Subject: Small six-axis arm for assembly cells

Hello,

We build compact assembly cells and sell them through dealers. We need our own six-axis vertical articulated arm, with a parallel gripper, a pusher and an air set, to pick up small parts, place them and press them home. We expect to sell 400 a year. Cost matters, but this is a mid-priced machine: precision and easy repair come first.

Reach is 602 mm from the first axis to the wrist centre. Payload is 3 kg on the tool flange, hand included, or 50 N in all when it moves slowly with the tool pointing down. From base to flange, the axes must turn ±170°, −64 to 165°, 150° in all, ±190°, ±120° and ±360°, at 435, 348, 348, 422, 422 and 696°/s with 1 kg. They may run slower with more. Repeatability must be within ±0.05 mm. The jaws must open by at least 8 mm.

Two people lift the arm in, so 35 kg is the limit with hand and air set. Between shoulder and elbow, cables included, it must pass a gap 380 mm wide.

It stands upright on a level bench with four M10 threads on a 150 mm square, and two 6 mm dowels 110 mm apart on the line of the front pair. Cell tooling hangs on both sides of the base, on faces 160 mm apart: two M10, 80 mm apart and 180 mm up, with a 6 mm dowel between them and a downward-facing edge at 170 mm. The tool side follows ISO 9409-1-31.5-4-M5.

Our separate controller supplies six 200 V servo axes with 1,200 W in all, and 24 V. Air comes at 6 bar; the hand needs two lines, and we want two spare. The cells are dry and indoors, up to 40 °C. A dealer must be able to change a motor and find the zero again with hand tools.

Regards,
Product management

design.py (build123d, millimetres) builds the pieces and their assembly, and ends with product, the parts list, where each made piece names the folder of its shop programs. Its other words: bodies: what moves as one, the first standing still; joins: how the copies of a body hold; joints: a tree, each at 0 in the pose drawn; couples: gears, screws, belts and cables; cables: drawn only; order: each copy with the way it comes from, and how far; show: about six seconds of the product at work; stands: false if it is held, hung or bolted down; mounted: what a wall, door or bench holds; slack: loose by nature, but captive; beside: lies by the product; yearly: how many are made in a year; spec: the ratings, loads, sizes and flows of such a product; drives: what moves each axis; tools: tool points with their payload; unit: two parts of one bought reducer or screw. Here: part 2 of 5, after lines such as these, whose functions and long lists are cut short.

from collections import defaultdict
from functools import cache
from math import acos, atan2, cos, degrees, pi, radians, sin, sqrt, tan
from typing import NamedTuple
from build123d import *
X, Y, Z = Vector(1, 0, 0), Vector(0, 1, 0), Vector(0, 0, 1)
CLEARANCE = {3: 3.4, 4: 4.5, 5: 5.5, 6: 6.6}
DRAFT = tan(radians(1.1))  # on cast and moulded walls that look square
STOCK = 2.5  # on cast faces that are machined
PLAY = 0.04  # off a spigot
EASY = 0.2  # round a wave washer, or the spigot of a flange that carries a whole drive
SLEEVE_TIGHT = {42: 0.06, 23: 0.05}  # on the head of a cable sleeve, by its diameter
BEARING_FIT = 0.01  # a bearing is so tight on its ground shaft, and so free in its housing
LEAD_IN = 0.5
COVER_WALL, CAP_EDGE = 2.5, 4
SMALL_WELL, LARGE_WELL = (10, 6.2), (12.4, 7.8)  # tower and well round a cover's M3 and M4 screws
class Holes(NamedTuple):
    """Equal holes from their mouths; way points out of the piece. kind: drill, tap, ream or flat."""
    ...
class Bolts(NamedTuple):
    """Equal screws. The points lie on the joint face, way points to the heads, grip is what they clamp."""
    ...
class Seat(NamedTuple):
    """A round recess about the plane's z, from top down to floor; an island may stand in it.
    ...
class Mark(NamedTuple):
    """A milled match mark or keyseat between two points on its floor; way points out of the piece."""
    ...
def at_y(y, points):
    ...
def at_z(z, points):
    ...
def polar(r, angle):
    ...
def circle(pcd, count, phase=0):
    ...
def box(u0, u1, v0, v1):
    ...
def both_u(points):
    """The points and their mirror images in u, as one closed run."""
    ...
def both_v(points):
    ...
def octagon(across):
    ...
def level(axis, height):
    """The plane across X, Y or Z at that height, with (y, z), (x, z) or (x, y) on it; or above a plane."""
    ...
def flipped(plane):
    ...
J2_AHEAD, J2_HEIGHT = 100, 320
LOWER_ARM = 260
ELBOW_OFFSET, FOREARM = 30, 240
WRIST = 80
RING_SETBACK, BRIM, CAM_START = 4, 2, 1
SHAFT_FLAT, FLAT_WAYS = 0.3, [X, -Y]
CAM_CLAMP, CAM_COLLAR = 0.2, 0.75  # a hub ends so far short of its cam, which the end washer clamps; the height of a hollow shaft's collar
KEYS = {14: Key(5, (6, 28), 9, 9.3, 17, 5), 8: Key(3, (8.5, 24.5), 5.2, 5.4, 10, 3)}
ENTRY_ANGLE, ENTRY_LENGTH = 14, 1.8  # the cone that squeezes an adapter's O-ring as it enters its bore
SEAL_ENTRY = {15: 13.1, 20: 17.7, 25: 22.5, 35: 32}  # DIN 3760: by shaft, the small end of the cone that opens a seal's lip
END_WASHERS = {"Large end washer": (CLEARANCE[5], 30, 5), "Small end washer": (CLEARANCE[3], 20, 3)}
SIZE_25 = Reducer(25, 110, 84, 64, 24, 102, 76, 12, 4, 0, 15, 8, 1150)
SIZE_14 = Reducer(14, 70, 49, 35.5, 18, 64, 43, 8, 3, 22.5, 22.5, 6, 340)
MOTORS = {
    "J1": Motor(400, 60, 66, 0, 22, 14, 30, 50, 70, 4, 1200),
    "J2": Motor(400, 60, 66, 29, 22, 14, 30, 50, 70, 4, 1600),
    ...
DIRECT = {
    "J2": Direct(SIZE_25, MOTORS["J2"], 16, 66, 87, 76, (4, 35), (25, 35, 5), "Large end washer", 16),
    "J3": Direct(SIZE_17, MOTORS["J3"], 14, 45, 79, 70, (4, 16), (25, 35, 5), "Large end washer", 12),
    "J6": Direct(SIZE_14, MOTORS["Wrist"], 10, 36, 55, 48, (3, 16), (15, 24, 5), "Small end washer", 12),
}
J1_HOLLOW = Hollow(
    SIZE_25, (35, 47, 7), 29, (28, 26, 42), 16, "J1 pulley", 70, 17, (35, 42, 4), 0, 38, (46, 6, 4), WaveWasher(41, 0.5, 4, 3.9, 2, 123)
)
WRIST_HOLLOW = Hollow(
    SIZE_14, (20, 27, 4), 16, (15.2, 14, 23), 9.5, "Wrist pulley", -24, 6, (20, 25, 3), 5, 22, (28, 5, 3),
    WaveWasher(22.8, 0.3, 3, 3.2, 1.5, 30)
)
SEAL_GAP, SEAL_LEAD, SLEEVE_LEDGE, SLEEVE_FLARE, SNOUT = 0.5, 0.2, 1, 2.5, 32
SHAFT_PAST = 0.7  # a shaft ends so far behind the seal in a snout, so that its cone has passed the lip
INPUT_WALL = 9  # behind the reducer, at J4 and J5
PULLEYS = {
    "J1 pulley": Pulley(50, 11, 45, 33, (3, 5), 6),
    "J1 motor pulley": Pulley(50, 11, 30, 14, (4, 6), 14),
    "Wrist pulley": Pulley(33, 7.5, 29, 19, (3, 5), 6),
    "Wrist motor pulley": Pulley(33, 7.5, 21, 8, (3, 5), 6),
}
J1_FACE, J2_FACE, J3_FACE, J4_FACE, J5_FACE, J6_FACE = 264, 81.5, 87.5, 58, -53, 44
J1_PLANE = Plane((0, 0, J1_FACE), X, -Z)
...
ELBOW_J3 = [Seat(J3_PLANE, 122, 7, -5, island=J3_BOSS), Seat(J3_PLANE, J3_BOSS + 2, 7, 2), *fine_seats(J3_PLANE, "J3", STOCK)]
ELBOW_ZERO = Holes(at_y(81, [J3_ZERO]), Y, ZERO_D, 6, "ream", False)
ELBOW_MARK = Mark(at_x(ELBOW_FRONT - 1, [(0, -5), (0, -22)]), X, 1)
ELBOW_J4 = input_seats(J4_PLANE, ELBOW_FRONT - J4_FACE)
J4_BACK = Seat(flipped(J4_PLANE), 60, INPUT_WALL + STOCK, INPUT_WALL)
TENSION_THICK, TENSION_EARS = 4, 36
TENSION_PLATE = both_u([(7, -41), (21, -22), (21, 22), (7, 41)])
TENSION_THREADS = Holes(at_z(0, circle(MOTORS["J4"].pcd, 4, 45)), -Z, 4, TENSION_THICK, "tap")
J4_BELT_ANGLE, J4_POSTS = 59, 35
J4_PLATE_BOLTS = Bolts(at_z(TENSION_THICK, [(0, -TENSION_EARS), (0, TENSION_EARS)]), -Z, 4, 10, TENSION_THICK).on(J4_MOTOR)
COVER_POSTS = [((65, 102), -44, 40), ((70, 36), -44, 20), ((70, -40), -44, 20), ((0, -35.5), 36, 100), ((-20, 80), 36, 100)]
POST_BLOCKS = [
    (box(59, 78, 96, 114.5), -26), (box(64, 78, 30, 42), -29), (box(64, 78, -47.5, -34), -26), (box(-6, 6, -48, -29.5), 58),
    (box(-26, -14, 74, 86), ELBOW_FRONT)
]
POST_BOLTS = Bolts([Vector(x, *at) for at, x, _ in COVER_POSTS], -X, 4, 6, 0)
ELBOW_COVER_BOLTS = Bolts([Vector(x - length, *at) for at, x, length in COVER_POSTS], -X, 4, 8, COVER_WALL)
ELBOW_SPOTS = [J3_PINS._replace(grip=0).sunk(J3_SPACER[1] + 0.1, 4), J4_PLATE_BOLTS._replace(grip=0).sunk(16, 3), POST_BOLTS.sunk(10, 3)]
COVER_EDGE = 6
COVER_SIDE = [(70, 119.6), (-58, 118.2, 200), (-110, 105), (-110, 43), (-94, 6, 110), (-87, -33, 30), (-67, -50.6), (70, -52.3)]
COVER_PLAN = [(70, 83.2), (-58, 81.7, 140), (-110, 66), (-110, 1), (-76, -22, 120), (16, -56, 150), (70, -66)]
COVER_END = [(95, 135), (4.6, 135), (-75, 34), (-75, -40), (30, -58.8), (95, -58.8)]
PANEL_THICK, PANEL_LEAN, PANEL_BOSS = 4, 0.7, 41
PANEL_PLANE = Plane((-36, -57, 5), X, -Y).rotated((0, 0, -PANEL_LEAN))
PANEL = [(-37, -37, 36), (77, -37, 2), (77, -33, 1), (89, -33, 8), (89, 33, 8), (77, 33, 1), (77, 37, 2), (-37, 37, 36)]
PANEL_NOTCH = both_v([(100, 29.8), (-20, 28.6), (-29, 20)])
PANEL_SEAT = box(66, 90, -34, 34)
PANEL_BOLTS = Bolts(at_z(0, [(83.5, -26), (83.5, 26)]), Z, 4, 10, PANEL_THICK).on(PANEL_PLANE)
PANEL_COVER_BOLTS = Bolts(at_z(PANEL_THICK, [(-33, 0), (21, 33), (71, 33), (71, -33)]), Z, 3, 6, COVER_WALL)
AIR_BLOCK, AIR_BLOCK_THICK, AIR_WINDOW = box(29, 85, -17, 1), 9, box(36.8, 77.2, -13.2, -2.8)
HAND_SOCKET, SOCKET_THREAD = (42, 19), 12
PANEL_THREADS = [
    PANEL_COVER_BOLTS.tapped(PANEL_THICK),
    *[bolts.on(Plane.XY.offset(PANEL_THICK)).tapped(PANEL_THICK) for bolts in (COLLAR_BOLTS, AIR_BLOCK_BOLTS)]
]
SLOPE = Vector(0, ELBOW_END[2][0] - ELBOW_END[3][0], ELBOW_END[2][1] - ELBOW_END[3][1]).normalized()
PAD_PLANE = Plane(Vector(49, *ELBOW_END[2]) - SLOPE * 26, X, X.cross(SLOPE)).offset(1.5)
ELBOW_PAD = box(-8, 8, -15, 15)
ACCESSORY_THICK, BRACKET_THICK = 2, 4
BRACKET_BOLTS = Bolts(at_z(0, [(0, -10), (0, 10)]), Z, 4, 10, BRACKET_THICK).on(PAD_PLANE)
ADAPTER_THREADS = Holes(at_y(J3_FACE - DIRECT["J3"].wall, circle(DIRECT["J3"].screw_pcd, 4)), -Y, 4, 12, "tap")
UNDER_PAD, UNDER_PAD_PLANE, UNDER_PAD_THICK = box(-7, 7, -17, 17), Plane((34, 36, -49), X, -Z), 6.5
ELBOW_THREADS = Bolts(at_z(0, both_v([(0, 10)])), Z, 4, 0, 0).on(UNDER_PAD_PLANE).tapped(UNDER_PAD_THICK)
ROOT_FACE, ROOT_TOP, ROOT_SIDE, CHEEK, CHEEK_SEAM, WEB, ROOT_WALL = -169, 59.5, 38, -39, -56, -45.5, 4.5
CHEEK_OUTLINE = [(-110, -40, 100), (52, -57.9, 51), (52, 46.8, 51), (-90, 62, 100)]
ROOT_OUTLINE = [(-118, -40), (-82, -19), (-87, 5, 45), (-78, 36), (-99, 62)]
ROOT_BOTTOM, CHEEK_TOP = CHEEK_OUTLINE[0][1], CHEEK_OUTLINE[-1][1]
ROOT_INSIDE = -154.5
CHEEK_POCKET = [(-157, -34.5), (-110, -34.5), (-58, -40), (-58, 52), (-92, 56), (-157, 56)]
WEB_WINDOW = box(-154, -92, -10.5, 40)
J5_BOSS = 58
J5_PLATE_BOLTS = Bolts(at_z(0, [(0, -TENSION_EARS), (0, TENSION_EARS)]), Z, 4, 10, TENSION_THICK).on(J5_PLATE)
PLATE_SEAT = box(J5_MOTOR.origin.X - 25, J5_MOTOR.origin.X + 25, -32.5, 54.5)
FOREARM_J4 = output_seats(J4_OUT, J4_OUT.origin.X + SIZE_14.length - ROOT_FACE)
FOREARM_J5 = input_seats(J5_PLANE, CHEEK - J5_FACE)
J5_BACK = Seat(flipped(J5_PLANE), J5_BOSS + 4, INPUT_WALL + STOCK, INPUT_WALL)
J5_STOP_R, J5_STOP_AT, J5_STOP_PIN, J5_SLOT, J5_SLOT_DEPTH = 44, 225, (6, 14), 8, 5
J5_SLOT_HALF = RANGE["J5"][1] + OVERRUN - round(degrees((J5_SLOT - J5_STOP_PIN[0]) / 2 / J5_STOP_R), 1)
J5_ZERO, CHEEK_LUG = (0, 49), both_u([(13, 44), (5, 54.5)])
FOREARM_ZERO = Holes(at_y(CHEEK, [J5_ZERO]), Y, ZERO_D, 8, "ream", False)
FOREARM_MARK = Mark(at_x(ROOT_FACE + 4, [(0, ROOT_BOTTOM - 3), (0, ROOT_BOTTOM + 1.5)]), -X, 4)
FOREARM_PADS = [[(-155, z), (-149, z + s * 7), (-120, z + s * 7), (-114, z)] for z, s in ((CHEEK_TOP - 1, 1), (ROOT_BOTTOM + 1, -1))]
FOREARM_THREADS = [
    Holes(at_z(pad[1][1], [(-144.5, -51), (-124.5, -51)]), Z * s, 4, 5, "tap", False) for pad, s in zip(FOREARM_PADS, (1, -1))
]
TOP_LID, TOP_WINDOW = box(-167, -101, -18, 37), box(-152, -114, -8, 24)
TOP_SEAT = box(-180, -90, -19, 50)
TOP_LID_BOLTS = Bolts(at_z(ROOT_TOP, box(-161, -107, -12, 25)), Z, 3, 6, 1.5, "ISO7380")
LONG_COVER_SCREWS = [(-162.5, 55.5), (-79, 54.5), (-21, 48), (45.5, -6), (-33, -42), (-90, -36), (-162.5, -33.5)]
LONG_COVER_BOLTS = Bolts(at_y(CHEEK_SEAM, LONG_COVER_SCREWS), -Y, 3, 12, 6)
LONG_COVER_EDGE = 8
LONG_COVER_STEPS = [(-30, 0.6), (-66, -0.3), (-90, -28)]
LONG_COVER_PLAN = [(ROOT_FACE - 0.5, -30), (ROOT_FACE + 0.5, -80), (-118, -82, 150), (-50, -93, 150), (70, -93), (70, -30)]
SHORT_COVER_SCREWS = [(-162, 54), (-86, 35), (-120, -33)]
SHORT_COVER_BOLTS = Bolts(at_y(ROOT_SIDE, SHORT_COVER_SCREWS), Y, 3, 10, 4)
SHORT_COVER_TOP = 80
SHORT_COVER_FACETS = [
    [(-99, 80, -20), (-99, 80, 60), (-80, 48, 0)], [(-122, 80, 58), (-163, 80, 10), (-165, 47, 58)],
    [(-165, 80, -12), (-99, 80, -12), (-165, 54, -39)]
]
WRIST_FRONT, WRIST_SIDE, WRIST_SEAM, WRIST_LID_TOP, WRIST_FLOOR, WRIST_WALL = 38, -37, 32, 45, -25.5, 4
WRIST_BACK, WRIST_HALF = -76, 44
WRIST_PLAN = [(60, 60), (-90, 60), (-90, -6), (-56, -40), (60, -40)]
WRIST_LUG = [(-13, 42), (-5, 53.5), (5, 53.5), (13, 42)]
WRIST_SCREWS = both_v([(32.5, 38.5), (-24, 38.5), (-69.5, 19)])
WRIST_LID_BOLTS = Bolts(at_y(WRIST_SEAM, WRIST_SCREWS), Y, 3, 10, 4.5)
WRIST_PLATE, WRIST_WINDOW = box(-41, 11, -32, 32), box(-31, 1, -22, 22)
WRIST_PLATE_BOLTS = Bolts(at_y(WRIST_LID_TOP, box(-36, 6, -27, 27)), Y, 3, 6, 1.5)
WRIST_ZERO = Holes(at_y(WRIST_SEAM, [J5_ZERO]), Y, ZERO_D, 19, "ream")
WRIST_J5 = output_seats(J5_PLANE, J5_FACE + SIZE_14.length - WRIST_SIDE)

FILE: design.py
WRIST_SIDE_SEAT = Seat(level(Y, WRIST_SIDE), 156, 5, 0, island=SNOUT + 8)
J5_PIN_HOLE = Holes(at_y(WRIST_SIDE, [polar(J5_STOP_R, J5_STOP_AT)]), -Y, J5_STOP_PIN[0], 7.5, "ream", False)
J6_SPIGOT = 56
WRIST_BORE = Seat(J6_PLANE, J6_SPIGOT, WRIST_FRONT - J6_FACE, -24, True)
J6_PLATE = [(-43, -24), (-30, -36), (30, -36), (43, -24), (43, 24), (30, 36), (-30, 36), (-43, 24)]
J6_PLATE_BOLTS = Bolts(at_z(WRIST_FRONT - J6_FACE, box(-38, 38, -17, 17)), Z, 4, 12, J6_FACE - WRIST_FRONT)
J6_PLATE_SEATS = [Seat(Plane.XY, 110, 2, 0, island=SIZE_14.inner + 6), *fine_seats(Plane.XY, "J6", 0)]
J6_MARK_RUN = [(0, -40), (0, -36.2)]
J6_PLATE_MARK = Mark(at_z(-4, J6_MARK_RUN), Z, 4)
J6_PLATE_SPIGOT = Seat(flipped(Plane.XY), 110, DIRECT["J6"].wall, J6_FACE - WRIST_FRONT, True, J6_SPIGOT - EASY)

LIDS = {
    "Shoulder lid": (LID, 3, LID_BOLTS, LID_PLANE),
    "Forearm lid": (TOP_LID, 4, TOP_LID_BOLTS, Plane.XY.offset(ROOT_TOP)),
    "Wrist plate": (WRIST_PLATE, 4, WRIST_PLATE_BOLTS, flipped(level(Y, WRIST_LID_TOP))),
}

# Tool flange, ISO 9409-1-31.5-4-M5; z as in its reducer
TOOL_FACE, TOOL_DISC, TOOL_THICK, TOOL_PILOT, TOOL_BORE, TOOL_PCD = WRIST - J6_FACE, 73, 6, 40, 20, 31.5
PILOT_PLAY = 0.02  # off the pilot: the middle of the standard's h8
TOOL_BOLTS = Bolts(at_z(SIZE_14.length - BRIM, circle(SIZE_14.outer_pcd, 8)), Z, 3, 16, TOOL_THICK + BRIM)
TOOL_THREADS = Holes(at_z(TOOL_FACE, circle(TOOL_PCD, 4, 45)), Z, 5, 10, "tap", False)
TOOL_DOWEL = Holes(at_z(TOOL_FACE, [(TOOL_PCD / 2, 0)]), Z, 5, 5, "ream", False)
TOOL_MARK = Mark(at_z(SIZE_14.length + TOOL_THICK - 4, J6_MARK_RUN), Z, 4)


HAND_PLANE = Plane((0, 0, 0), Z, X)  # u is the flange's z, v its -y
HAND_ADAPTER, HAND_ADAPTER_THICK, HAND_THICK = 48, 14, 8
HAND_PLATE = [(-35, 18), (-35, -58), (-5, -62), (46, -28), (46, 2), (22, 24), (-20, 24)]
HAND_BOLTS = Bolts(at_z(0, circle(TOOL_PCD, 4, 45)), Z, 5, 30, HAND_ADAPTER_THICK + HAND_THICK)
HAND_ADAPTER_HOLES = Holes(at_z(HAND_ADAPTER_THICK, circle(TOOL_PCD, 4, 45)), Z, CLEARANCE[5], HAND_ADAPTER_THICK)
# One pin clocks the adapter on the tool flange, and two locate the plate on the adapter
HAND_PIN, HAND_PINS = (5, 10), [polar(TOOL_PCD / 2, a) for a in (0, 90, 180)]
HAND_ADAPTER_DOWELS = [
    Holes(at_z(0, HAND_PINS[:1]), -Z, HAND_PIN[0], 5.5, "ream", False),
    Holes(at_z(HAND_ADAPTER_THICK, HAND_PINS[1:]), Z, HAND_PIN[0], 5, "ream", False)
]
HAND_PLATE_DOWELS = Holes(at_z(HAND_ADAPTER_THICK + HAND_THICK, HAND_PINS[1:]), Z, HAND_PIN[0], HAND_THICK, "ream")
GRIPPER_PLANE = Plane((0, 31, HAND_PLATE[0][0]), X, -Z)  # u along the tool, v across the jaws
UPRIGHT, UPRIGHT_THICK = box(-3, 50, -21, 21), 10
UPRIGHT_BOLTS = Bolts(at_z(0, both_v([(HAND_ADAPTER_THICK + HAND_THICK / 2, 13)])), Z, 4, 14, 5.5)
GRIPPER, GRIPPER_THICK, JAW, JAW_STROKE = box(-4, 58, -21, 21), 27, (72, 6, 10), 5
GRIPPER_BOLTS = Bolts(at_z(UPRIGHT_THICK, both_v([(38, 15)])), Z, 4, 35, GRIPPER_THICK)
GRIPPER_PORTS, GRIPPER_FITTING = (2, 22), 33
GUSSET, GUSSET_THICK = [(0, 0), (24, 0), (24, 3), (3, 17), (0, 17)], 6
GUSSET_PLANE = Plane((HAND_ADAPTER_THICK, 50, HAND_PLATE[0][0]), Z, -Y)
# From the plate, and from the upright
GUSSET_BOLTS = [Bolts(at_z(GUSSET_THICK / 2, [at]), way, 3, 10, 5).on(GUSSET_PLANE) for at, way in (((15.5, 0), -Y), ((0, 12), -X))]
GUSSET_WELLS = [bolts.sunk(6, thick - bolts.grip) for bolts, thick in zip(GUSSET_BOLTS, (HAND_THICK, UPRIGHT_THICK))]
# The pusher at the plate's other end: a post, and a blade under a pad
PUSHER_WIDTH, PUSHER_LENGTH, PUSHER_THICK, PUSHER_SCREWS = 24, 38, 10, [(6, 0), (18, 0)]
PUSHER = box(0, PUSHER_WIDTH, 0, PUSHER_LENGTH)
PUSHER_PLANE = Plane((HAND_ADAPTER_THICK + HAND_THICK, 21, 21), Z, Y)
PUSHER_END = Plane(PUSHER_PLANE.origin + X * PUSHER_LENGTH, Z, X)
PUSHER_BOLTS = Bolts(at_z(0, PUSHER_SCREWS), -Y, 4, 16, HAND_THICK).on(PUSHER_PLANE)
PUSHER_PAD, BLADE = [box(0, length, -PUSHER_THICK / 2, PUSHER_THICK / 2) for length in (PUSHER_WIDTH, 43)]
PUSHER_PAD_THICK, BLADE_THICK = 9, 1.5
BLADE_BOLTS = Bolts(at_z(0, PUSHER_SCREWS), Z, 3, 12, BLADE_THICK + PUSHER_PAD_THICK / 2)
BLADE_WELLS = BLADE_BOLTS.sunk(6, PUSHER_PAD_THICK / 2)
FINGER, FINGER_THICK = both_v([(59, 7), (78, 7), (88, 3)]), 4
FINGER_BOLTS = Bolts(at_z(FINGER_THICK, [(62.5, 0), (68.5, 0)]), Z, 3, 10, JAW[1])

ACCESSORY_HEIGHT = 133
ACCESSORY_PLANE = Plane.XY.offset(ACCESSORY_HEIGHT)
ACCESSORY, ACCESSORY_LIP, ACCESSORY_EDGE = [(-92, -65), (118, -65), (118, 76), (34, 76), (34, 58), (30, 58), (30, 64), (-92, 64)], 14, 68
BRACKET_SPAN, BRACKET_REACH = (-15, 58), 42
ACCESSORY_BOLTS = Bolts(at_z(ACCESSORY_HEIGHT, [(-3, 30), (46, 30)]), Z, 4, 6, ACCESSORY_THICK)
REGULATOR, REGULATOR_PORTS, SWITCH = Vector(-7, 83, 148), 31, Vector(74, 78, 169)
SWITCH_TEE = SWITCH + (0, -19, 4)
REGULATOR_BOLTS = Bolts(at_z(ACCESSORY_HEIGHT, [(REGULATOR.X + s * 14, 50) for s in (-1, 1)]), Z, 4, 8, ACCESSORY_THICK + 2)
SWITCH_BOLTS = REGULATOR_BOLTS._replace(points=at_z(ACCESSORY_HEIGHT, [(SWITCH.X + s * 10, 50) for s in (-1, 1)]))

# The controller's cable lies coiled on the bench, with its plug
COIL, PLUG, PLUG_PLANE = Vector(-92, 285, 0), (84, 42, 46), Plane((-236, 312, 0), polar(1, 70), Z)
PLUG_INSERTS = [(-17, 4, 6, 4.6, 2.6), (17, 6, 6, 4.2, 1.8)]  # power and signals: place, columns, rows, pitch and bore of the contacts


# ---------------------------------------------------------------- sketches and features


def grown(points, by, r=0):
    """A polygon moved outward, as (u, v, corner radius); the radii that its points give grow with it."""
    corners = [Vector(*p[:2]) for p in points]
    hand = 1 if sum(a.cross(b).Z for a, b in zip(corners, corners[1:] + corners[:1])) > 0 else -1
    out = []
    for before, p, after, given in zip(corners[-1:] + corners, corners, corners[1:] + corners[:1], points):
        a, b = (p - before).normalized(), (after - p).normalized()
        at = p + (a + b).cross(Z) * (hand * by / (1 + a.dot(b)))
        convex = 1 if a.cross(b).Z * hand > 0 else -1
        out.append((at.X, at.Y, max(given[2] + by * convex, 0) if len(given) > 2 else r))
    return out


def outline(points, r=0, by=0):
    """A closed run of lines with rounded corners, in XY."""
    points = grown(points, by, r)
    corners, ends = [Vector(*p[:2]) for p in points], []
    for before, p, after, (_, _, radius) in zip(corners[-1:] + corners, corners, corners[1:] + corners[:1], points):
        a, b = (before - p).normalized(), (after - p).normalized()
        half = acos(a.dot(b)) / 2
        if radius < 0.05 or half > radians(87.5):
            ends.append((p,))
        else:
            ends.append(
                (p + a * (radius / tan(half)), p + (a + b).normalized() * (radius / sin(half) - radius), p + b * (radius / tan(half)))
            )
    edges = []
    for here, there in zip(ends, ends[1:] + ends[:1]):
        if len(here) > 1:
            edges.append(Edge.make_three_point_arc(*here))
        edges.append(Edge.make_line(here[-1], there[0]))
    return Wire(edges)


def sketch(points, r=0, plane=Plane.XY, by=0):
    return plane * Face(outline(points, r, by))


def prism(axis, points, low, high, r=0, by=0):
    return Solid.extrude(sketch(points, r, level(axis, low), by), level(axis, high).origin - level(axis, low).origin)


def tapered(axis, points, steps, r=0):
    """A loft through one outline at several (height, growth)."""
    return Solid.make_loft([level(axis, height) * outline(points, r, by) for height, by in steps], ruled=True)


def drafted(axis, points, low, high, parting, r=0, by=0, draft=DRAFT):
    """A prism that is widest at the parting."""
    low, high = sorted((low, high))
    return tapered(axis, points, [(h, by - abs(h - parting) * draft) for h in sorted({low, high, min(max(parting, low), high)})], r)


def rod(axis, at, d, low, high, d_high=None):
    start, end = (level(axis, h).from_local_coords(at) for h in (low, high))
    plane = Plane(start, z_dir=end - start)
    return Solid.make_cone(d / 2, d_high / 2, abs(high - low), plane) if d_high else Solid.make_cylinder(d / 2, abs(high - low), plane)


def chamfered(profile):
    """(r, z) points; a third number is a chamfer at that corner."""
    out = []
    for before, p, after in zip(profile[-1:] + profile, profile, profile[1:] + profile[:1]):
        at = Vector(*p[:2])
        cut = [at + (Vector(*q[:2]) - at).normalized() * p[2] for q in (before, after)] if len(p) > 2 and p[2] else [at]
        out += [(round(c.X, 4), round(c.Y, 4)) for c in cut]
    return out


def section(profile):
    """Half section of a turned piece, to revolve about Z."""
    return sketch(chamfered(profile), plane=Plane.XZ)


def turned(profile, plane=Plane.XY):
    return plane * Solid.revolve(section(profile), 360, Axis.Z)


def hole_tools(holes):
    """Blind holes end in a 140 degree point."""
    r, core, depth = holes.d / 2, holes.drill / 2, holes.drilled
    end = [(r, -holes.depth)]
    if not holes.through and holes.kind != "flat":
        end += [(core, -holes.depth), (core, -depth)] * (core < r) + [(0, -depth - core * tan(radians(20)))]
    else:
        end.append((0, -depth))
    tool = turned([(0, 0), (r, 0), *end])
    return [tool.moved(Plane(p, z_dir=holes.way).location) for p in holes.points]


def drill(*groups):
    for holes in groups:
        add(hole_tools(holes), mode=Mode.SUBTRACT)


def bore(*seats):
    for seat in seats:
        r, island, c = seat.d / 2, (seat.island or seat.snout) / 2, seat.lead * seat.fitted
        top = max(seat.top, WRIST_HOLLOW.snout + STOCK) if seat.snout else seat.top + 0.01
        outer = [(r, seat.top - c), (r + c, seat.top), (r + c, top)] if c and not seat.island else [(r, seat.top)]
        inner = [(island - c, seat.top), (island, seat.top - c)] if c and seat.island else [(island, outer[-1][1])]
        add(turned([(island, seat.floor), (r, seat.floor), *outer, *inner], seat.plane), mode=Mode.SUBTRACT)


def entry_cone(joint, plane):
    """The lead-in on the motor's side of an adapter's bore."""
    drive, flare = DIRECT[joint], ENTRY_LENGTH * tan(radians(ENTRY_ANGLE))
    return rod(plane, (0, 0), drive.bore + 2 * flare, -drive.wall, ENTRY_LENGTH - drive.wall, drive.bore)


def notch(mark):
    start, end = mark.ends
    with BuildSketch(Plane((start + end) / 2, end - start, mark.way)) as slot:
        SlotCenterToCenter((end - start).length, mark.width)
    return Solid.extrude(slot.sketch.face(), mark.way * mark.depth)


def keyway(shaft, low, high):
    key = KEYS[shaft]
    return prism(Z, box(0, key.keyway, -key.width / 2, key.width / 2), low, high)


def cut(*solids):
    add(list(solids), mode=Mode.SUBTRACT)


def keep(solid):
    add(solid, mode=Mode.INTERSECT)


def face_off(plane):
    """Takes away all that stands above the plane."""
    split(bisect_by=plane, keep=Keep.BOTTOM)


def facet(points, inside, by=0):
    """The plane through three points that looks away from a point inside the piece."""
    a, b, c = map(Vector, points)
    normal = (b - a).cross(c - a).normalized()
    return Plane(a, z_dir=normal if normal.dot(a - Vector(inside)) > 0 else -normal).offset(by)


def rounded(kernel, r):
    """The kernel grown by r all round, which rounds each of its edges."""
    with BuildPart() as body:
        add(kernel)
        offset(amount=r, kind=Kind.ARC)
    return body.part.solid()


def screw_wells(bolts, d, depth):
    """Drafted wells in a moulded cover, from the screws' seats outward, with the holes under them."""
    r, hole = d / 2, CLEARANCE[bolts.m] / 2
    well = turned([
        (0, -bolts.grip - 1), (hole, -bolts.grip - 1), (hole + 0.01 * (bolts.grip + 1), 0), (r, 0), (r + 0.015 * depth, depth), (0, depth)
    ])
    return [well.moved(Plane(p + bolts.way * bolts.grip, z_dir=bolts.way).location) for p in bolts.points]


def screw_towers(bolts, d, depth):
    return [Solid.make_cone(d / 2, d / 2 + 0.015 * depth, depth, Plane(p, z_dir=bolts.way)) for p in bolts.points]


def roofed_octagon(across):
    """An octagon whose front and rear faces lean away from y = 0."""
    half, corner = across / 2, across / 2 * tan(pi / 8)
    return both_v(
        [(half + corner * DRAFT, 0), (half, corner), (corner, half), (-corner, half), (-half, corner), (-half - corner * DRAFT, 0)]
    )


# ---------------------------------------------------------------- castings
# Each has a blank (as cast, with stock) and, where it is cored, a room (the core with its prints).
# The foundry solution treats and ages them to T6 before they are machined, so that screws' heads don't sink in.


@cache
def pedestal_blank():
    half, rise = FOOT / 2, FOOT / 2 * DRAFT
    side = drafted(Y, box(NECK_FACE, FOOT, 0, COLUMN_TOP), -100, 0, 0, by=STOCK + 1.2)
    foot = prism(Z, both_v([(half + rise, 0), (half, half), (-half, half), (-half - rise, 0)]), -10, 30, 8)
    foot &= prism(X, both_u([(FOOT, -20), (FOOT, FOOT_THICK - rise), (0, FOOT_THICK + rise)]), -FOOT, FOOT)
    pad = drafted(Y, PAD, -45, -PAD_FACE - STOCK, 0, 3, PAD_FACE * DRAFT)
    with BuildPart() as blank:
        # One half, up to the parting: neck, side pad, foot and rear rib blend into the column
        add(prism(Z, roofed_octagon(COLUMN), 0, COLUMN_TOP + 6, 4) & side)
        for feature, blend in (
            (prism(X, NECK, NECK_FACE - 6, -20, 8), 5), (pad, 3), (foot, 4), (prism(Z, REAR_RIB, STOP_SEAT - 5, COLUMN_TOP + 6), 2)
        ):
            add(feature & side)
            fillet([e for e in blank.edges(Select.NEW) if e.center().Y < -0.01 and 5 < e.center().Z < COLUMN_TOP], blend)
        mirror(about=Plane.XZ)
    return blank.part.solid()


@cache
def pedestal_room():
    with BuildPart() as room:
        add(prism(Z, roofed_octagon(COLUMN - 2 * COLUMN_WALL), -40, COLUMN_TOP - COLUMN_RING, 8))
        add(rod(Z, (0, 0), COLUMN_BORE - 2 * STOCK, COLUMN_TOP - 30, COLUMN_TOP + 40))
        add(prism(X, NECK, NECK_FACE - 40, -20, 6, -NECK_WALL))
        keep(drafted(Y, box(NECK_FACE, FOOT, 0, COLUMN_TOP), -FOOT, FOOT, 0, by=30))
    return room.part.solid()


def make_pedestal():
    with BuildPart() as pedestal:
        add(pedestal_blank())
        cut(pedestal_room())
        for plane in (flipped(Plane.XY), Plane.XY.offset(COLUMN_TOP), BOX_PLANE):
            face_off(plane)
        bore(BOTTOM_SEAT, COLUMN_SEAT)
        cut(prism(Z, STOP_POCKET, STOP_SEAT, STOP_SEAT + 3, 5.5), prism(Y, EARTH_SEAT, EARTH_FACE, FOOT))
        for s in (1, -1):
            # Side pad with its bearing edge, bolt seats and the relief in the foot
            cut(prism(Y, PAD, s * PAD_FACE, s * (PAD_FACE + 5), by=5), prism(Y, PAD_STEP, s * (PAD_FACE - 5), s * (PAD_FACE + 5)))
            cut(
                *[prism(Y, seat, s * SEAT_INSIDE, s * FOOT) for seat in FOOT_SEATS],
                prism(Y, FOOT_RELIEF, s * (FOOT / 2 - 1.5), s * FOOT, 4)
            )
            drill(PAD_THREADS[s], PAD_DOWELS[s])
            bore(*PAD_SINKS[s])
        drill(
            FOOT_HOLES, FOOT_DOWELS, PEDESTAL_ZERO, BOTTOM_BOLTS.tapped(), FLANGE_BOLTS.tapped(), STOP_BOLTS.tapped(NECK_WALL + 1),
            BOX_BOLTS.tapped(), EARTH_THREAD
        )
    return pedestal.part


@cache
def j1_flange_blank():
    parting = COLUMN_TOP - STOCK
    with BuildPart() as blank:
        add(drafted(Z, octagon(COLUMN), parting, FLANGE_TOP + 1, parting, 5))
        keep(turned([(0, parting), (90, parting), (90, FLANGE_RIM - 5), (62, FLANGE_TOP), (0, FLANGE_TOP)]))
        add(drafted(Z, FLANGE_LUG, parting, FLANGE_RIM - 2, parting, 3))
        add(rod(Z, (0, 0), COLUMN_BORE + 2 * STOCK, parting, FLANGE_FLOOR, COLUMN_BORE + 2 * STOCK - 1.2))
        # Legs for the motor's carrier
        for s in (1, -1):
            add(drafted(Z, [(x, s * y) for x, y in LEG], FLANGE_FLOOR, LEG_END - STOCK, FLANGE_FLOOR, 4, 0.4))
    return blank.part.solid()


@cache
def j1_flange_room():
    cup, floor = SIZE_25.outer / 2 - STOCK, J1_BRIM.origin.Z + STOCK
    with BuildPart() as room:
        revolve(
            section([(0, FLANGE_FLOOR), (16.3, FLANGE_FLOOR), (17, floor, 3), (cup - 0.7, floor, 3), (cup, FLANGE_TOP), (0, FLANGE_TOP)]),
            Axis.Z
        )
        add([drafted(Z, octagon(2 * r + 2), z, z + out, z) for r, z, out in ((cup, FLANGE_TOP, 20), (17, FLANGE_FLOOR, -20))])
    return room.part.solid()


def make_j1_flange():
    with BuildPart() as flange:
        add(j1_flange_blank())
        cut(j1_flange_room())
        face_off(flipped(Plane.XY.offset(LEG_END)))
        bore(FLANGE_SPIGOT, *FLANGE_SEATS)
        drill(FLANGE_BOLTS.clear(), FLANGE_SPOTS, FLANGE_ZERO, BIG_OUTER.on(J1_PLANE).tapped(), CARRIER_BOLTS.tapped())
    return flange.part

@cache
def shoulder_blank():
    under = J1_OUT.origin.Z - 2 - STOCK
    with BuildPart() as blank:
        # Parted on y = 0
        add(drafted(Y, SHOULDER, -SHOULDER_SIDE - STOCK, SHOULDER_SIDE, 0, by=0.7))
        keep(prism(Z, SHOULDER_PLAN, -100, 100))
        add(rod(Y, (0, 0), BIG_BOSS + 0.5, SHOULDER_SIDE - 1, J2_FACE + 2 + STOCK, BIG_BOSS - 0.5))
        add(rod(Z, (-J2_AHEAD, 0), J1_SKIRT + 4, SHOULDER_FLOOR + 2, under - 2) & drafted(Y, box(-200, 0, under, 0), -60, 60, 0, by=0.6))
        add(prism(Z, SHOULDER_LUG, -60, 0) & drafted(Y, box(-200, -160, SHOULDER_FLOOR + 0.5, SHOULDER_FLOOR + 8), -30, 30, 0))
        add(drafted(Y, box(55, 62, *SHOULDER_PAD[1]), -SHOULDER_PAD[0], SHOULDER_PAD[0], 0, 1.5))
        add(drafted(J2_STOP_PLANE, J2_STOP_PAD, -8, STOCK, -8, 3))
        x, _, z = J1_PIN_PLANE.origin
        add(prism(J1_PIN_PLANE, J1_PIN_BOSS, -6, 5, 15) & drafted(Y, box(x - 20, x + 20, z - STOCK, 0), -30, 30, 0))
    return blank.part.solid()


@cache
def shoulder_room():
    adapter = DIRECT["J2"].adapter
    with BuildPart() as room:
        add(prism(Y, SHOULDER_ROOM, *SHOULDER_INSIDE, 6))
        keep(prism(Z, SHOULDER_PLAN, -100, 100, by=-SHOULDER_WALL))
        add(prism(LID_PLANE, LID_OPENING, -LID_RIM - 1, 40, 6) & drafted(Y, SHOULDER, -100, 100, 0, by=22))
        # Pads for the J2 adapter, the J1 screws, the stop pin and the zero pin
        cut(rod(Y, (0, 0), adapter, J2_FACE - DIRECT["J2"].wall - STOCK, J2_FACE))
        cut(rod(Z, (-J2_AHEAD, 0), adapter, -60, J1_OUT.origin.Z + J1_HOLLOW.wall + STOCK))
        cut(prism(J1_PIN_PLANE, J1_PIN_PAD, 0, -J1_PIN_SEAT[1] - 0.5, 12), rod(Y, J2_ZERO, 14, SHOULDER_INSIDE[1] - 3, SHOULDER_SIDE))
        add(rod(Y, (0, 0), SIDE_OPENING + 0.5, -55, -100, SIDE_OPENING - 2.5))
        add(rod(Y, (0, 0), DIRECT["J2"].bore - 2 * STOCK, 55, 110, DIRECT["J2"].bore - 2 * STOCK - 3))
    return room.part.solid()


def make_shoulder():
    with BuildPart() as shoulder:
        add(shoulder_blank())
        cut(shoulder_room(), prism(LID_PLANE, box(-3, 190, -90, 90), 0, 6), prism(J2_STOP_PLANE, J2_STOP_PAD, 0, 4, by=2))
        face_off(level(Y, -SHOULDER_SIDE))
        bore(*SHOULDER_J1, SHOULDER_FLOOR_SEAT, *SHOULDER_J2, BACK_FACE["J2"], COLLAR_WAY)
        cut(entry_cone("J2", J2_PLANE), prism(J1_PIN_PLANE, J1_PIN_BOSS, 0, STOCK + 0.5, by=1))
        drill(BIG_INNER.on(J1_OUT).clear(), BIG_INNER.on(J2_PLANE).clear(), SHOULDER_ZERO, SHOULDER_J2_ZERO, SHOULDER_THREADS)
        drill(J1_PIN_HOLE, J2_STOP_THREADS, LID_BOLTS.tapped(), SIDE_COVER_BOLTS.tapped(), COLLAR_BOLTS.on(LOWER_COLLAR).tapped())
    return shoulder.part


@cache
def elbow_kernel():
    with BuildPart() as kernel:
        add(drafted(X, ELBOW_END, -80, 80, -80, by=60 * DRAFT - ELBOW_EDGE))
        keep(prism(Y, ELBOW_SIDE, -100, 100, by=-ELBOW_EDGE))
        face_off(facet(ELBOW_FACET, (0, 0, 0), -ELBOW_EDGE))
    return kernel.part.solid()


@cache
def elbow_blank():
    r, top = J3_BOSS / 2 + STOCK, J3_FACE + 2 + STOCK
    pad = [tuple(PAD_PLANE.from_local_coords((0, v, w)))[1:] for v, w in box(ELBOW_PAD[0][1], ELBOW_PAD[2][1], -5, 2)]
    with BuildPart() as blank:
        # Drawn along x; the bosses on its sides run back to the parting
        add(rounded(elbow_kernel(), ELBOW_EDGE))
        face_off(flipped(level(X, ELBOW_PARTING - 2 - STOCK)))
        boss = prism(Y, [(ELBOW_PARTING, -r - 1.6), (r, -r, r - 1), (r, r, r - 1), (ELBOW_PARTING, r + 1.6)], 78, top + 2)
        add(boss & drafted(X, box(0, top, -60, 60), -60, 60, -60, by=1.4))
        add(drafted(X, pad, ELBOW_PARTING, PAD_PLANE.origin.X + ELBOW_PAD[1][0], ELBOW_PARTING, 1.5, 90 * DRAFT))
        cut(rod(X, (0, ELBOW_OFFSET), SIZE_14.outer - 1, J4_FACE + 2 + STOCK, ELBOW_FRONT + 1, SIZE_14.outer))
    return blank.part.solid()


@cache
def elbow_room():
    wall = J3_FACE - DIRECT["J3"].wall
    with BuildPart() as room:
        add(rounded(elbow_kernel(), ELBOW_EDGE - ELBOW_WALL))
        face_off(flipped(level(X, -60)))
        add(prism(Z, BEHIND_SEAM, -100, 200) & drafted(X, ELBOW_END, -70, 60, ELBOW_PARTING, 14, 11))
        # The J3 wall with the bosses for the stop screws and the zero pin, and the cup of J4
        pad = rod(Y, (0, 0), DIRECT["J3"].adapter, wall - STOCK, 80)
        cut(pad - prism(Z, BEHIND_SEAM, -100, 100), pad & prism(Y, box(-50, 50, -50, 50), 0, 77))
        cut(*[rod(Y, (p.X, p.Z), 14, wall - STOCK, 78) for p in J3_PINS.points + ELBOW_ZERO.points])
        cut(
            rod(X, (0, ELBOW_OFFSET), J4_CUP, J4_FACE - 7, ELBOW_FRONT),
            rod(X, (0, ELBOW_OFFSET), J4_BACK.d - 2, J4_FACE - INPUT_WALL - STOCK, J4_FACE)
        )
        # Posts for the J4 motor and for the cover, and the pads behind the hand panel and behind the flat underneath
        cut(*[
            Pos(0, p.Y, p.Z) * drafted(X, octagon(BOSS + 1.5), J4_POSTS - STOCK, ELBOW_FRONT, ELBOW_FRONT) for p in J4_PLATE_BOLTS.points
        ])
        cut(*[prism(X, block, x - STOCK, end, 3) for (_, x, _), (block, end) in zip(COVER_POSTS, POST_BLOCKS)])
        cut(prism(X, box(-62, -46, -32, 42), BEHIND_SEAM[3][0], ELBOW_FRONT, 3))
        cut(prism(UNDER_PAD_PLANE, box(-9, 30, -19, 19), 0, -UNDER_PAD_THICK, 4))
    return room.part.solid()


def make_elbow():
    with BuildPart() as elbow:
        add(elbow_blank())
        cut(elbow_room(), prism(PANEL_PLANE, PANEL_SEAT, 0, 9, 8), prism(PAD_PLANE, ELBOW_PAD, 0, 6, by=4))
        bore(*ELBOW_J3, BACK_FACE["J3"], *ELBOW_J4, J4_BACK)
        cut(entry_cone("J3", J3_PLANE), notch(ELBOW_MARK), prism(UNDER_PAD_PLANE, UNDER_PAD, 0, 3, 4.5))
        drill(J3_INNER.on(J3_PLANE).clear(), ADAPTER_THREADS, *ELBOW_SPOTS, J3_PIN_THREADS, ELBOW_ZERO)
        drill(WRIST_INNER.on(J4_PLANE).clear(), WRIST_INNER.on(J4_PLANE).sunk(6.2, INPUT_WALL - WRIST_INNER.grip))
        drill(J4_PLATE_BOLTS.tapped(), POST_BOLTS.tapped(), PANEL_BOLTS.tapped(), BRACKET_BOLTS.tapped(), ELBOW_THREADS)
        drill(GUARDS["J4"].bolts.on(J4_PLANE).tapped())
    return elbow.part


def forearm_outline(run, root):
    return [(root, ROOT_BOTTOM), *run, (root, CHEEK_TOP)]


@cache
def forearm_blank():
    parting, root = CHEEK_SEAM - STOCK, ROOT_FACE - STOCK - 1
    with BuildPart() as blank:
        add(drafted(Y, forearm_outline(CHEEK_OUTLINE, root), parting, CHEEK, parting))
        add(drafted(Y, forearm_outline([(*p, 3)[:3] for p in ROOT_OUTLINE], root), parting, ROOT_SIDE + STOCK, parting))
        add([drafted(Y, pad, parting, -46, parting) for pad in FOREARM_PADS])
        add(drafted(Y, CHEEK_LUG, parting, CHEEK, parting, 3))
        add(rod(Y, (0, 0), J5_BOSS + 0.5, parting, J5_FACE - INPUT_WALL - STOCK, J5_BOSS))
        cut(rod(Y, (0, 0), SIZE_14.outer - 1, J5_FACE + 2 + STOCK, CHEEK + 1, SIZE_14.outer))
    return blank.part.solid()


@cache
def forearm_room():
    parting, inside = CHEEK_SEAM - STOCK, forearm_outline(ROOT_OUTLINE, ROOT_INSIDE - ROOT_WALL - 1.2)
    with BuildPart() as room:
        add(drafted(Y, inside, CHEEK, ROOT_SIDE + 25, parting, 3, -ROOT_WALL))
        cut(*[rod(Y, p, 10, ROOT_SIDE - 11, ROOT_SIDE + 26, 11.5) for p in SHORT_COVER_SCREWS[1:]])
        # A rib under the lid's front screws
        cut(rod(Y, (TOP_LID_BOLTS.points[1].X, ROOT_TOP - 1), 11, ROOT_SIDE + 26, CHEEK - 1, 14))
        add(drafted(Y, WEB_WINDOW, parting, CHEEK + 1, parting, 3, 0.4))
        # Pocket under the long cover, round two of its screws
        bosses = [rod(Y, p, 10, parting, WEB, 11) for p in LONG_COVER_SCREWS if -100 < p[0] < -60]
        add(drafted(Y, CHEEK_POCKET, parting - 15, WEB - 2, parting, 5, draft=2 * DRAFT).cut(*bosses))
    return room.part.solid()


def make_forearm():
    with BuildPart() as forearm:
        add(forearm_blank())
        cut(forearm_room())
        face_off(flipped(level(X, ROOT_FACE)))
        face_off(flipped(level(Y, ROOT_SIDE)))
        cut(prism(Y, box(-180, 60, -60, 75), CHEEK_SEAM, CHEEK_SEAM - 10) - rod(Y, (0, 0), J5_BOSS - 1, -70, -50))
        cut(
            prism(Y, PLATE_SEAT, WEB, CHEEK_SEAM, 7), prism(Z, TOP_SEAT, ROOT_TOP, ROOT_TOP + 4),
            prism(Z, TOP_WINDOW, ROOT_TOP - 7, ROOT_TOP, 6)
        )
        bore(*FOREARM_J4, *FOREARM_J5, J5_BACK)
        with BuildSketch(level(Y, CHEEK)):
            SlotArc(Edge.make_three_point_arc(*[polar(J5_STOP_R, J5_STOP_AT + s * J5_SLOT_HALF) for s in (-1, 0, 1)]), J5_SLOT)
        extrude(amount=J5_SLOT_DEPTH, mode=Mode.SUBTRACT)
        cut(notch(FOREARM_MARK))
        drill(
            WRIST_OUTER.on(J4_OUT).tapped(11), WRIST_INNER.on(J5_PLANE).clear(),
            WRIST_INNER.on(J5_PLANE).sunk(6.2, INPUT_WALL - WRIST_INNER.grip), FOREARM_ZERO, GUARDS["J5"].bolts.on(J5_PLANE).tapped()
        )
        drill(J5_PLATE_BOLTS.tapped(8), LONG_COVER_BOLTS.tapped(), SHORT_COVER_BOLTS.tapped(), TOP_LID_BOLTS.tapped(), *FOREARM_THREADS)
    return forearm.part


def wrist_outline(front, r=3):
    return both_v([(WRIST_BACK, 20, 16), (-48, WRIST_HALF, 16), (front, WRIST_HALF, r)])


@cache
def wrist_blank():
    parting = WRIST_SEAM + STOCK
    with BuildPart() as blank:
        add(drafted(Y, wrist_outline(WRIST_FRONT + STOCK), WRIST_SIDE - STOCK, parting, parting, by=0.6))
        keep(prism(Z, WRIST_PLAN, -60, 60, 8))
        add(drafted(Y, WRIST_LUG, 14, parting, parting, 3))
        add(rod(WRIST_J5[0].plane, (0, 0), SNOUT + 2 * STOCK + 0.5, 0, WRIST_HOLLOW.snout + STOCK, SNOUT + 2 * STOCK))
    return blank.part.solid()


@cache
def wrist_room():
    parting = WRIST_SEAM + STOCK
    with BuildPart() as room:
        add(drafted(Y, wrist_outline(WRIST_FRONT - 5, 8), WRIST_FLOOR, parting + 20, parting, by=0.5 - WRIST_WALL, draft=1.4 * DRAFT))
        keep(prism(Z, WRIST_PLAN, -60, 60, 6, -WRIST_WALL))
        cut(*[rod(Y, p, 9, parting, WRIST_FLOOR - 1, 11.5) for p in WRIST_SCREWS if p[0] < 0])
    return room.part.solid()


def make_wrist():
    with BuildPart() as wrist:
        add(wrist_blank())
        cut(wrist_room())
        for plane in (level(X, WRIST_FRONT), flipped(level(Y, WRIST_SEAM))):
            face_off(plane)
        bore(WRIST_SIDE_SEAT, *WRIST_J5, WRIST_BORE)
        drill(WRIST_OUTER.on(J5_PLANE).tapped(), J5_PIN_HOLE, WRIST_ZERO, WRIST_LID_BOLTS.tapped(), J6_PLATE_BOLTS.on(J6_PLANE).tapped())
    return wrist.part


@cache
def wrist_lid_blank():
    return tapered(
        Y, wrist_outline(WRIST_FRONT - 1.2, 11), [(WRIST_SEAM - STOCK, 0.6), (WRIST_SEAM + 5, 0.4), (WRIST_LID_TOP + STOCK, -9.5)]
    )


@cache
def wrist_lid_room():
    parting = WRIST_SEAM - STOCK
    with BuildPart() as room:
        add(drafted(Y, wrist_outline(WRIST_FRONT - 1.2, 15), parting - 12, WRIST_LID_TOP - 4.5, parting, by=-11, draft=3 * DRAFT))
        add(drafted(Y, WRIST_WINDOW, WRIST_SEAM, WRIST_LID_TOP + 14, WRIST_SEAM, 5, draft=2 * DRAFT))
    return room.part.solid()


def make_wrist_lid():
    with BuildPart() as lid:
        add(wrist_lid_blank())
        cut(wrist_lid_room())
        face_off(level(Y, WRIST_SEAM))
        face_off(flipped(level(Y, WRIST_LID_TOP)))
        drill(WRIST_LID_BOLTS.clear(), WRIST_LID_BOLTS.sunk(6.5, 9), WRIST_PLATE_BOLTS.tapped(5))
    return lid.part


# ---------------------------------------------------------------- the beam and the moulded covers
# A cover's kernel, grown by its edge radius, is its outside; grown by one wall less, its inside.


def beam_section():
    with BuildSketch() as profile:
        add(sketch(BEAM))
        add([sketch(cell, 2) for cell in BEAM_CELLS], mode=Mode.SUBTRACT)
        add([sketch([(u + s * T_GROOVE_AT, v) for u, v in T_GROOVE], 0.4) for s in (1, -1)], mode=Mode.SUBTRACT)
    return profile.sketch.face()


def make_beam():
    with BuildPart() as beam:
        extrude(Pos(0, BEAM_FACE, -BEAM_BELOW) * beam_section(), BEAM_BELOW + LOWER_ARM + BEAM_ABOVE, dir=Z)
        bore(*BEAM_SEATS)
        drill(*BEAM_THREADS, BEAM_ZEROS, *[CAP_BOLTS.on(plane).tapped() for plane in CAP_PLANES])
    return beam.part


def beyond(axis, seam, side):
    """All that lies on one side of a flat seam."""
    return prism(axis, box(-300, 300, -300, 300), seam, seam + 100 * side)


def shell(skin, rim, bolts, tower, well):
    """A cover: its skin less its inside, cut off at the rim, with a tower and a well for each screw."""
    with BuildPart() as cover:
        add(skin(0))
        cut(skin(COVER_WALL).cut(*screw_towers(bolts, tower, 60)), rim)
        cut(*screw_wells(bolts, well, 60))
    return cover.part


@cache
def beam_cap_skin(inset):
    with BuildPart() as kernel:
        add(drafted(Z, CAP, -20, 40, -20, by=20 * DRAFT - CAP_EDGE))
        keep(prism(Y, CAP_SIDE, -20, 80, by=-CAP_EDGE))
        keep(prism(X, CAP_END, -80, 80, by=-CAP_EDGE))
        face_off(facet(CAP_FACET, (0, 20, 0), -CAP_EDGE))
    return rounded(kernel.part, CAP_EDGE - inset)


def make_beam_cap():
    return shell(beam_cap_skin, beyond(Z, 0, -1), CAP_BOLTS, *SMALL_WELL)


@cache
def side_cover_skin(inset):
    with BuildPart() as kernel:
        add(drafted(Y, SIDE_COVER, -110, -55, -55, 5, -CAP_EDGE))
        keep(prism(Z, SIDE_COVER_PLAN, -80, 80, by=-CAP_EDGE))
        keep(prism(X, SIDE_COVER_END, -80, 80, by=-CAP_EDGE))
    return rounded(kernel.part, CAP_EDGE - inset)


def make_side_cover():
    return shell(side_cover_skin, beyond(Y, -SHOULDER_SIDE, 1), SIDE_COVER_BOLTS, *SMALL_WELL)


@cache
def elbow_cover_skin(inset):
    r = PANEL_BOSS
    with BuildPart() as kernel:
        add(drafted(X, COVER_END, -130, 80, 80, by=-COVER_EDGE, draft=0.7 * DRAFT))
        keep(prism(Y, COVER_SIDE, -100, 120, by=-COVER_EDGE))
        keep(prism(Z, COVER_PLAN, -100, 150, by=-COVER_EDGE))
    # The boss round the hand panel
    boss = prism(
        PANEL_PLANE, [(-r, -r - 0.5, r - 1), (110, -r - 3), (110, r + 3), (-r, r + 0.5, r - 1)], -50, PANEL_THICK + COVER_WALL - CAP_EDGE,
        by=-CAP_EDGE
    )
    with BuildPart() as skin:
        add(rounded(kernel.part, COVER_EDGE - inset))
        add(rounded(boss, CAP_EDGE - inset))
    return skin.part.solid()


def elbow_cover_rim():
    """All that lies ahead of the seam, and the notch for the hand panel."""
    ahead = prism(Z, box(-190, 200, -140, 140), -140, 220) - prism(Z, BEHIND_SEAM, -150, 230, by=-SEAM_GAP)
    return ahead + prism(PANEL_PLANE, PANEL_NOTCH, 0, 12, 2)


def make_elbow_cover():
    with BuildPart() as cover:
        add(shell(elbow_cover_skin, elbow_cover_rim(), ELBOW_COVER_BOLTS, *LARGE_WELL))
        drill(PANEL_COVER_BOLTS.on(PANEL_PLANE).clear())
    return cover.part


@cache
def long_cover_skin(inset):
    with BuildPart() as kernel:
        add(tapered(Y, forearm_outline(CHEEK_OUTLINE, -230), [(y, by - LONG_COVER_EDGE) for y, by in LONG_COVER_STEPS]))
        keep(prism(Z, LONG_COVER_PLAN, -80, 80, by=-LONG_COVER_EDGE))
    return rounded(kernel.part, LONG_COVER_EDGE - inset)


def make_long_cover():
    return shell(long_cover_skin, beyond(Y, CHEEK_SEAM, 1), LONG_COVER_BOLTS, *SMALL_WELL)


@cache
def short_cover_skin(inset):
    with BuildPart() as kernel:
        add(drafted(Y, forearm_outline(ROOT_OUTLINE, ROOT_FACE - 1.5), 20, SHORT_COVER_TOP - CAP_EDGE, CHEEK_SEAM - STOCK, by=-CAP_EDGE))
        for points in SHORT_COVER_FACETS:
            face_off(facet(points, (-130, 40, 10), -CAP_EDGE))
    return rounded(kernel.part, CAP_EDGE - inset)


def make_short_cover():
    return shell(short_cover_skin, beyond(Y, ROOT_SIDE, -1), SHORT_COVER_BOLTS, *SMALL_WELL)


# ---------------------------------------------------------------- sheet pieces


def flat(holes, plane):
    """The same holes, seen from a sheet that lies on the plane."""
    return holes._replace(points=[plane.to_local_coords(p) for p in holes.points], way=plane.to_local_coords(plane.origin + holes.way))


def make_bottom_cover():
    with BuildPart() as cover:
        with BuildSketch():
            Circle(BOTTOM_RECESS / 2 - 1)
            with Locations(*[(p.X, p.Y) for p in BOTTOM_BOLTS.points + CLIP_BOLT.points]):
                Circle(CLEARANCE[4] / 2, mode=Mode.SUBTRACT)
        extrude(amount=BOTTOM_THICK)
    return cover.part


def make_j1_carrier():
    end, half = CARRIER_WINDOW
    rails = both_v([(CARRIER_FRONT, J1_PLATE_HALF), (J1_PLATE_REAR, J1_PLATE_HALF), (J1_PLATE_REAR, half), (end, half)])
    with BuildPart() as carrier:
        with BuildSketch():
            add(sketch(rails, 4))
            with Locations((CARRIER_NOTCH / 2, 0)):
                SlotCenterToCenter(CARRIER_NOTCH, CARRIER_NOTCH, mode=Mode.SUBTRACT)
        extrude(amount=CARRIER_THICK)
        drill(flat(CARRIER_BOLTS.clear(), CARRIER_PLANE), CARRIER_THREADS, GUIDE_THREADS)
    return carrier.part

def make_j1_motor_plate():
    rear, front, *_ = J1_PLATE_BOLTS.points
    with BuildPart() as plate:
        with BuildSketch():
            add(sketch(J1_PLATE, 2))
            with Locations((J1_MOTOR.origin.X, 0)):
                Circle(MOTORS["J1"].pilot / 2 + 0.15, mode=Mode.SUBTRACT)
            with Locations(*[((rear.X + front.X) / 2, s * rear.Y) for s in (1, -1)]):
                SlotCenterToCenter(front.X - rear.X + SLOT_TRAVEL, CLEARANCE[5], mode=Mode.SUBTRACT)
        extrude(amount=J1_PLATE_THICK)
        drill(J1_PLATE_THREADS)
    return plate.part


def make_end_washer(name):
    hole, outer, thick = END_WASHERS[name]
    with BuildPart() as washer:
        with BuildSketch():
            Circle(outer / 2)
            Circle(hole / 2, mode=Mode.SUBTRACT)
        extrude(amount=thick)
    return washer.part


def make_tension_plate():
    with BuildPart() as plate:
        with BuildSketch():
            add(sketch(TENSION_PLATE, 3))
            Circle(MOTORS["J4"].pilot / 2 + 0.15, mode=Mode.SUBTRACT)
            with Locations((0, -TENSION_EARS), (0, TENSION_EARS)):
                SlotCenterToCenter(SLOT_TRAVEL, CLEARANCE[4], mode=Mode.SUBTRACT)
        extrude(amount=TENSION_THICK)
        drill(TENSION_THREADS)
    return plate.part


def make_box_flange():
    with BuildPart() as flange:
        with BuildSketch():
            add(sketch(BOX_OUTLINE, 8))
            add([sketch(window, 4) for window in BOX_WINDOWS], mode=Mode.SUBTRACT)
            for at, (width, height), _ in CONNECTORS.values():
                with Locations(at):
                    RectangleRounded(width + 0.6, height + 0.6, 0.5, mode=Mode.SUBTRACT)
        extrude(amount=BOX_FLANGE)
        drill(
            EARTH_BOLTS.clear(), *[flat(holes, BOX_PLANE) for holes in (BOX_BOLTS.clear(), BOARD_POSTS, CONNECTOR_BOLTS.tapped(BOX_FLANGE))]
        )
    return flange.part


def box_side(depth=0):
    """The box's rear edge in x and z, so deep under the connector plate, from the top down."""
    knee = PLATE_PLANE.from_local_coords((0, depth * tan(radians(BOX_SLOPE / 2)), -depth))
    top, bottom = PLATE_PLANE.from_local_coords((0, 100, -depth)), SLOPE_PLANE.from_local_coords((0, -100, -depth))
    return [(top.X, top.Z), (knee.X, knee.Z, KNEE - depth), (bottom.X, bottom.Z)]


def make_box_hood():
    front, side = NECK_FACE - BOX_FLANGE, box_side()
    with BuildPart() as body:
        add(prism(X, HOOD, front, BOX_FACE - 5))
        keep(prism(Y, [*side, (front + 20, side[2][1]), (front + 20, side[0][1])], -HOOD_WIDTH, HOOD_WIDTH))
    walls = [face for face in body.faces() if abs(face.normal_at().X) < 0.01 and face.normal_at().Z > -0.9]
    with BuildPart() as hood:
        thicken(walls, -HOOD_THICK)
    return hood.part


def make_box_floor():
    with BuildPart() as floor:
        extrude(sketch(BOX_FLOOR), HOOD_THICK, dir=Z)
    return floor.part


def over_the_knee(upper, lower, low, high):
    """A sheet that follows the box's rear from one depth to another, with an outline on each of its two faces."""
    with BuildPart() as sheet:
        add(prism(Y, [*box_side(low), *reversed(box_side(high))], -upper[0][0], upper[0][0]))
        cut(prism(PLATE_PLANE, box(-70, 70, 5, 120), -5, 5) - prism(PLATE_PLANE, upper, -5, 5))
        cut(prism(SLOPE_PLANE, box(-70, 70, -120, -5), -5, 5) - prism(SLOPE_PLANE, lower, -5, 5))
    return sheet.part


def make_box_rim():
    with BuildPart() as rim:
        add(over_the_knee(RIM_UPPER, RIM_LOWER, 0, RIM_THICK))
        cut(prism(PLATE_PLANE, RIM_OPENING, -30, 5))
        drill(*[bolts.tapped(RIM_THICK) for bolts in PLATE_BOLTS])
    return rim.part


def make_connector_plate():
    with BuildPart() as plate:
        add(over_the_knee(PLATE_UPPER, PLATE_LOWER, -BOX_THICK, 0))
        with Locations(PLATE_PLANE.offset(BOX_THICK)):
            with Locations(*UNIONS):
                Hole(UNION_HOLE / 2, BOX_THICK + 0.1)
            with Locations(GROMMET):
                Hole(GROMMET_HOLE / 2, BOX_THICK + 0.1)
        with Locations(SLOPE_PLANE.offset(BOX_THICK)):
            with Locations(*GLANDS):
                Hole(GLAND_THREAD / 2 + 0.25, BOX_THICK + 0.1)
        drill(*[bolts.clear() for bolts in PLATE_BOLTS])
    return plate.part


def make_battery_board():
    with BuildPart() as board:
        with BuildSketch():
            Rectangle(*BOARD)
            with Locations(*BOARD_HOLES):
                Circle(1.6, mode=Mode.SUBTRACT)
        extrude(amount=BOARD_THICK)
    return board.part


def make_lid(name):
    """The three flat aluminium lids."""
    points, r, bolts, plane = LIDS[name]
    with BuildPart() as lid:
        extrude(sketch(points, r), bolts.grip, dir=Z)
        drill(flat(bolts.clear(), plane))
    return lid.part


def make_hand_panel():
    with BuildPart() as panel:
        with BuildSketch():
            add(sketch(PANEL))
            Circle(COLLAR_HOLE / 2, mode=Mode.SUBTRACT)
            add(sketch(AIR_WINDOW, 4), mode=Mode.SUBTRACT)
            with Locations(HAND_SOCKET):
                Circle(SOCKET_THREAD / 2 + 0.1, mode=Mode.SUBTRACT)
        extrude(amount=PANEL_THICK)
        drill(flat(PANEL_BOLTS.clear(), PANEL_PLANE), *PANEL_THREADS)
    return panel.part


def make_accessory_plate():
    t, r, (start, _), (end, y) = ACCESSORY_THICK, SHEET_BEND, ACCESSORY[-1], ACCESSORY[-2]
    lip = [
        (y - 1, 0), (ACCESSORY_EDGE - t, 0, r), (ACCESSORY_EDGE - t, t - ACCESSORY_LIP), (ACCESSORY_EDGE, t - ACCESSORY_LIP),
        (ACCESSORY_EDGE, t, r + t), (y - 1, t)
    ]
    with BuildPart() as plate:
        extrude(sketch(ACCESSORY), t, dir=Z)
        add(prism(X, lip, start, end))
        drill(*[flat(bolts.clear(), ACCESSORY_PLANE) for bolts in (ACCESSORY_BOLTS, REGULATOR_BOLTS, SWITCH_BOLTS)])
    return plate.part


def bracket_side(lift):
    """One face of the bracket in y and z: from its foot on the elbow's pad, over the bend, to its tip."""
    foot = PAD_PLANE.from_local_coords((0, ELBOW_PAD[0][1] - 2, lift))
    height = ACCESSORY_HEIGHT - BRACKET_THICK + lift
    knee = foot + SLOPE * ((height - foot.Z) / SLOPE.Z)
    return [(foot.Y, foot.Z), (knee.Y, knee.Z, BRACKET_THICK + lift), (BRACKET_REACH, height)]


def make_accessory_bracket():
    with BuildPart() as bracket:
        add(prism(X, [*bracket_side(0), *reversed(bracket_side(BRACKET_THICK))], *BRACKET_SPAN))
        drill(BRACKET_BOLTS.clear(), ACCESSORY_BOLTS.tapped(BRACKET_THICK))
    return bracket.part


# ---------------------------------------------------------------- turned pieces
# Each profile runs (r, z, chamfer) up the outside and back down the inside.


def seal_cone(small, large, z, way):
    """Opens a seal's lip: from the small radius at z to the large one, at 26 degrees."""
    return [(small, z), (large, z + way * round(2 * (large - small), 1))]


def shaft_seats(hollow):
    """The ground radii: for the bearings and seals, for the pulley and for the wave generator."""
    return (hollow.bearing[0] + BEARING_FIT) / 2, (PULLEYS[hollow.pulley].bore - PLAY) / 2, hollow.cam_bore / 2


def input_shaft_profile(hollow):
    """The bearings' seats run on as the seals' lands. The pulley's seat is smaller, so that its flats pass under a seal's lip."""
    reducer, (seat, slide, cam), inside = hollow.reducer, shaft_seats(hollow), hollow.bore / 2
    shoulder, far = CAM_START + reducer.cam_width + hollow.cam_hub[1], reducer.length - hollow.snout
    entry, way = SEAL_ENTRY[hollow.seal[0]] / 2, -1 if hollow.hub_end > 0 else 1
    # The second cone is the pulley's stop too
    stop = hollow.hub_end + way * (PULLEYS[hollow.pulley].length - LEAD_IN)
    nose = seal_cone(entry, slide, hollow.hub_end, way) + seal_cone(slide, seat, stop, way)
    middle = [(seat, 0), (cam, 0, 0.3), (cam, shoulder), (cam + CAM_COLLAR, shoulder), (cam + CAM_COLLAR, far), (seat, far)]
    if hollow.snout:
        outside = [*nose, *middle, *reversed(seal_cone(entry, seat, reducer.length - snout_seal_floor(hollow) + SHAFT_PAST, -1))]
    else:
        outside = [(seat, -hollow.bearing[2], LEAD_IN), *middle, *reversed(nose)]
    return [*outside, (inside, outside[-1][1], 0.3), (inside, outside[0][1], 0.3)]


def shaft_flats(hollow):
    """For the pulley's set screws and for the wave generator's: the floor from the axis, and the ends in z."""
    ends = hollow.hub_end, hollow.hub_end + (-hollow.flat if hollow.hub_end > 0 else hollow.flat)
    (floor, _, z), half = hollow.cam_screws[0].points[0], hollow.cam_hub[2] / 2 + 0.5
    return (PULLEYS[hollow.pulley].bore / 2 - SHAFT_FLAT, *sorted(ends)), (floor, z - half, z + half)


def make_input_shaft(hollow):
    with BuildPart() as shaft:
        revolve(section(input_shaft_profile(hollow)), Axis.Z)
        for floor, low, high in shaft_flats(hollow):
            cut(*[prism(Plane((0, 0, 0), way, Z), box(floor, floor + 2, -10, 10), low, high) for way in FLAT_WAYS])
    return shaft.part


def sleeve_profile(hollow):
    """z runs from the joint face toward the pulley. Its head is pressed in against a ledge, and flares for the cables."""
    (outer, inner, head), (front, back) = hollow.sleeve, sleeve_head(hollow)
    rim, end = (head + SLEEVE_TIGHT[head]) / 2, hollow.hub_end if hollow.hub_end > 0 else hollow.reducer.length - hollow.hub_end
    return [
        (rim, back, 0.3), (rim, front), (outer / 2, front), (outer / 2, end), (inner / 2, end, (outer - inner) / 4),
        (inner / 2, back, SLEEVE_FLARE)
    ]


def make_sleeve(hollow):
    with BuildPart() as sleeve:
        revolve(section(sleeve_profile(hollow)), Axis.Z)
    return sleeve.part
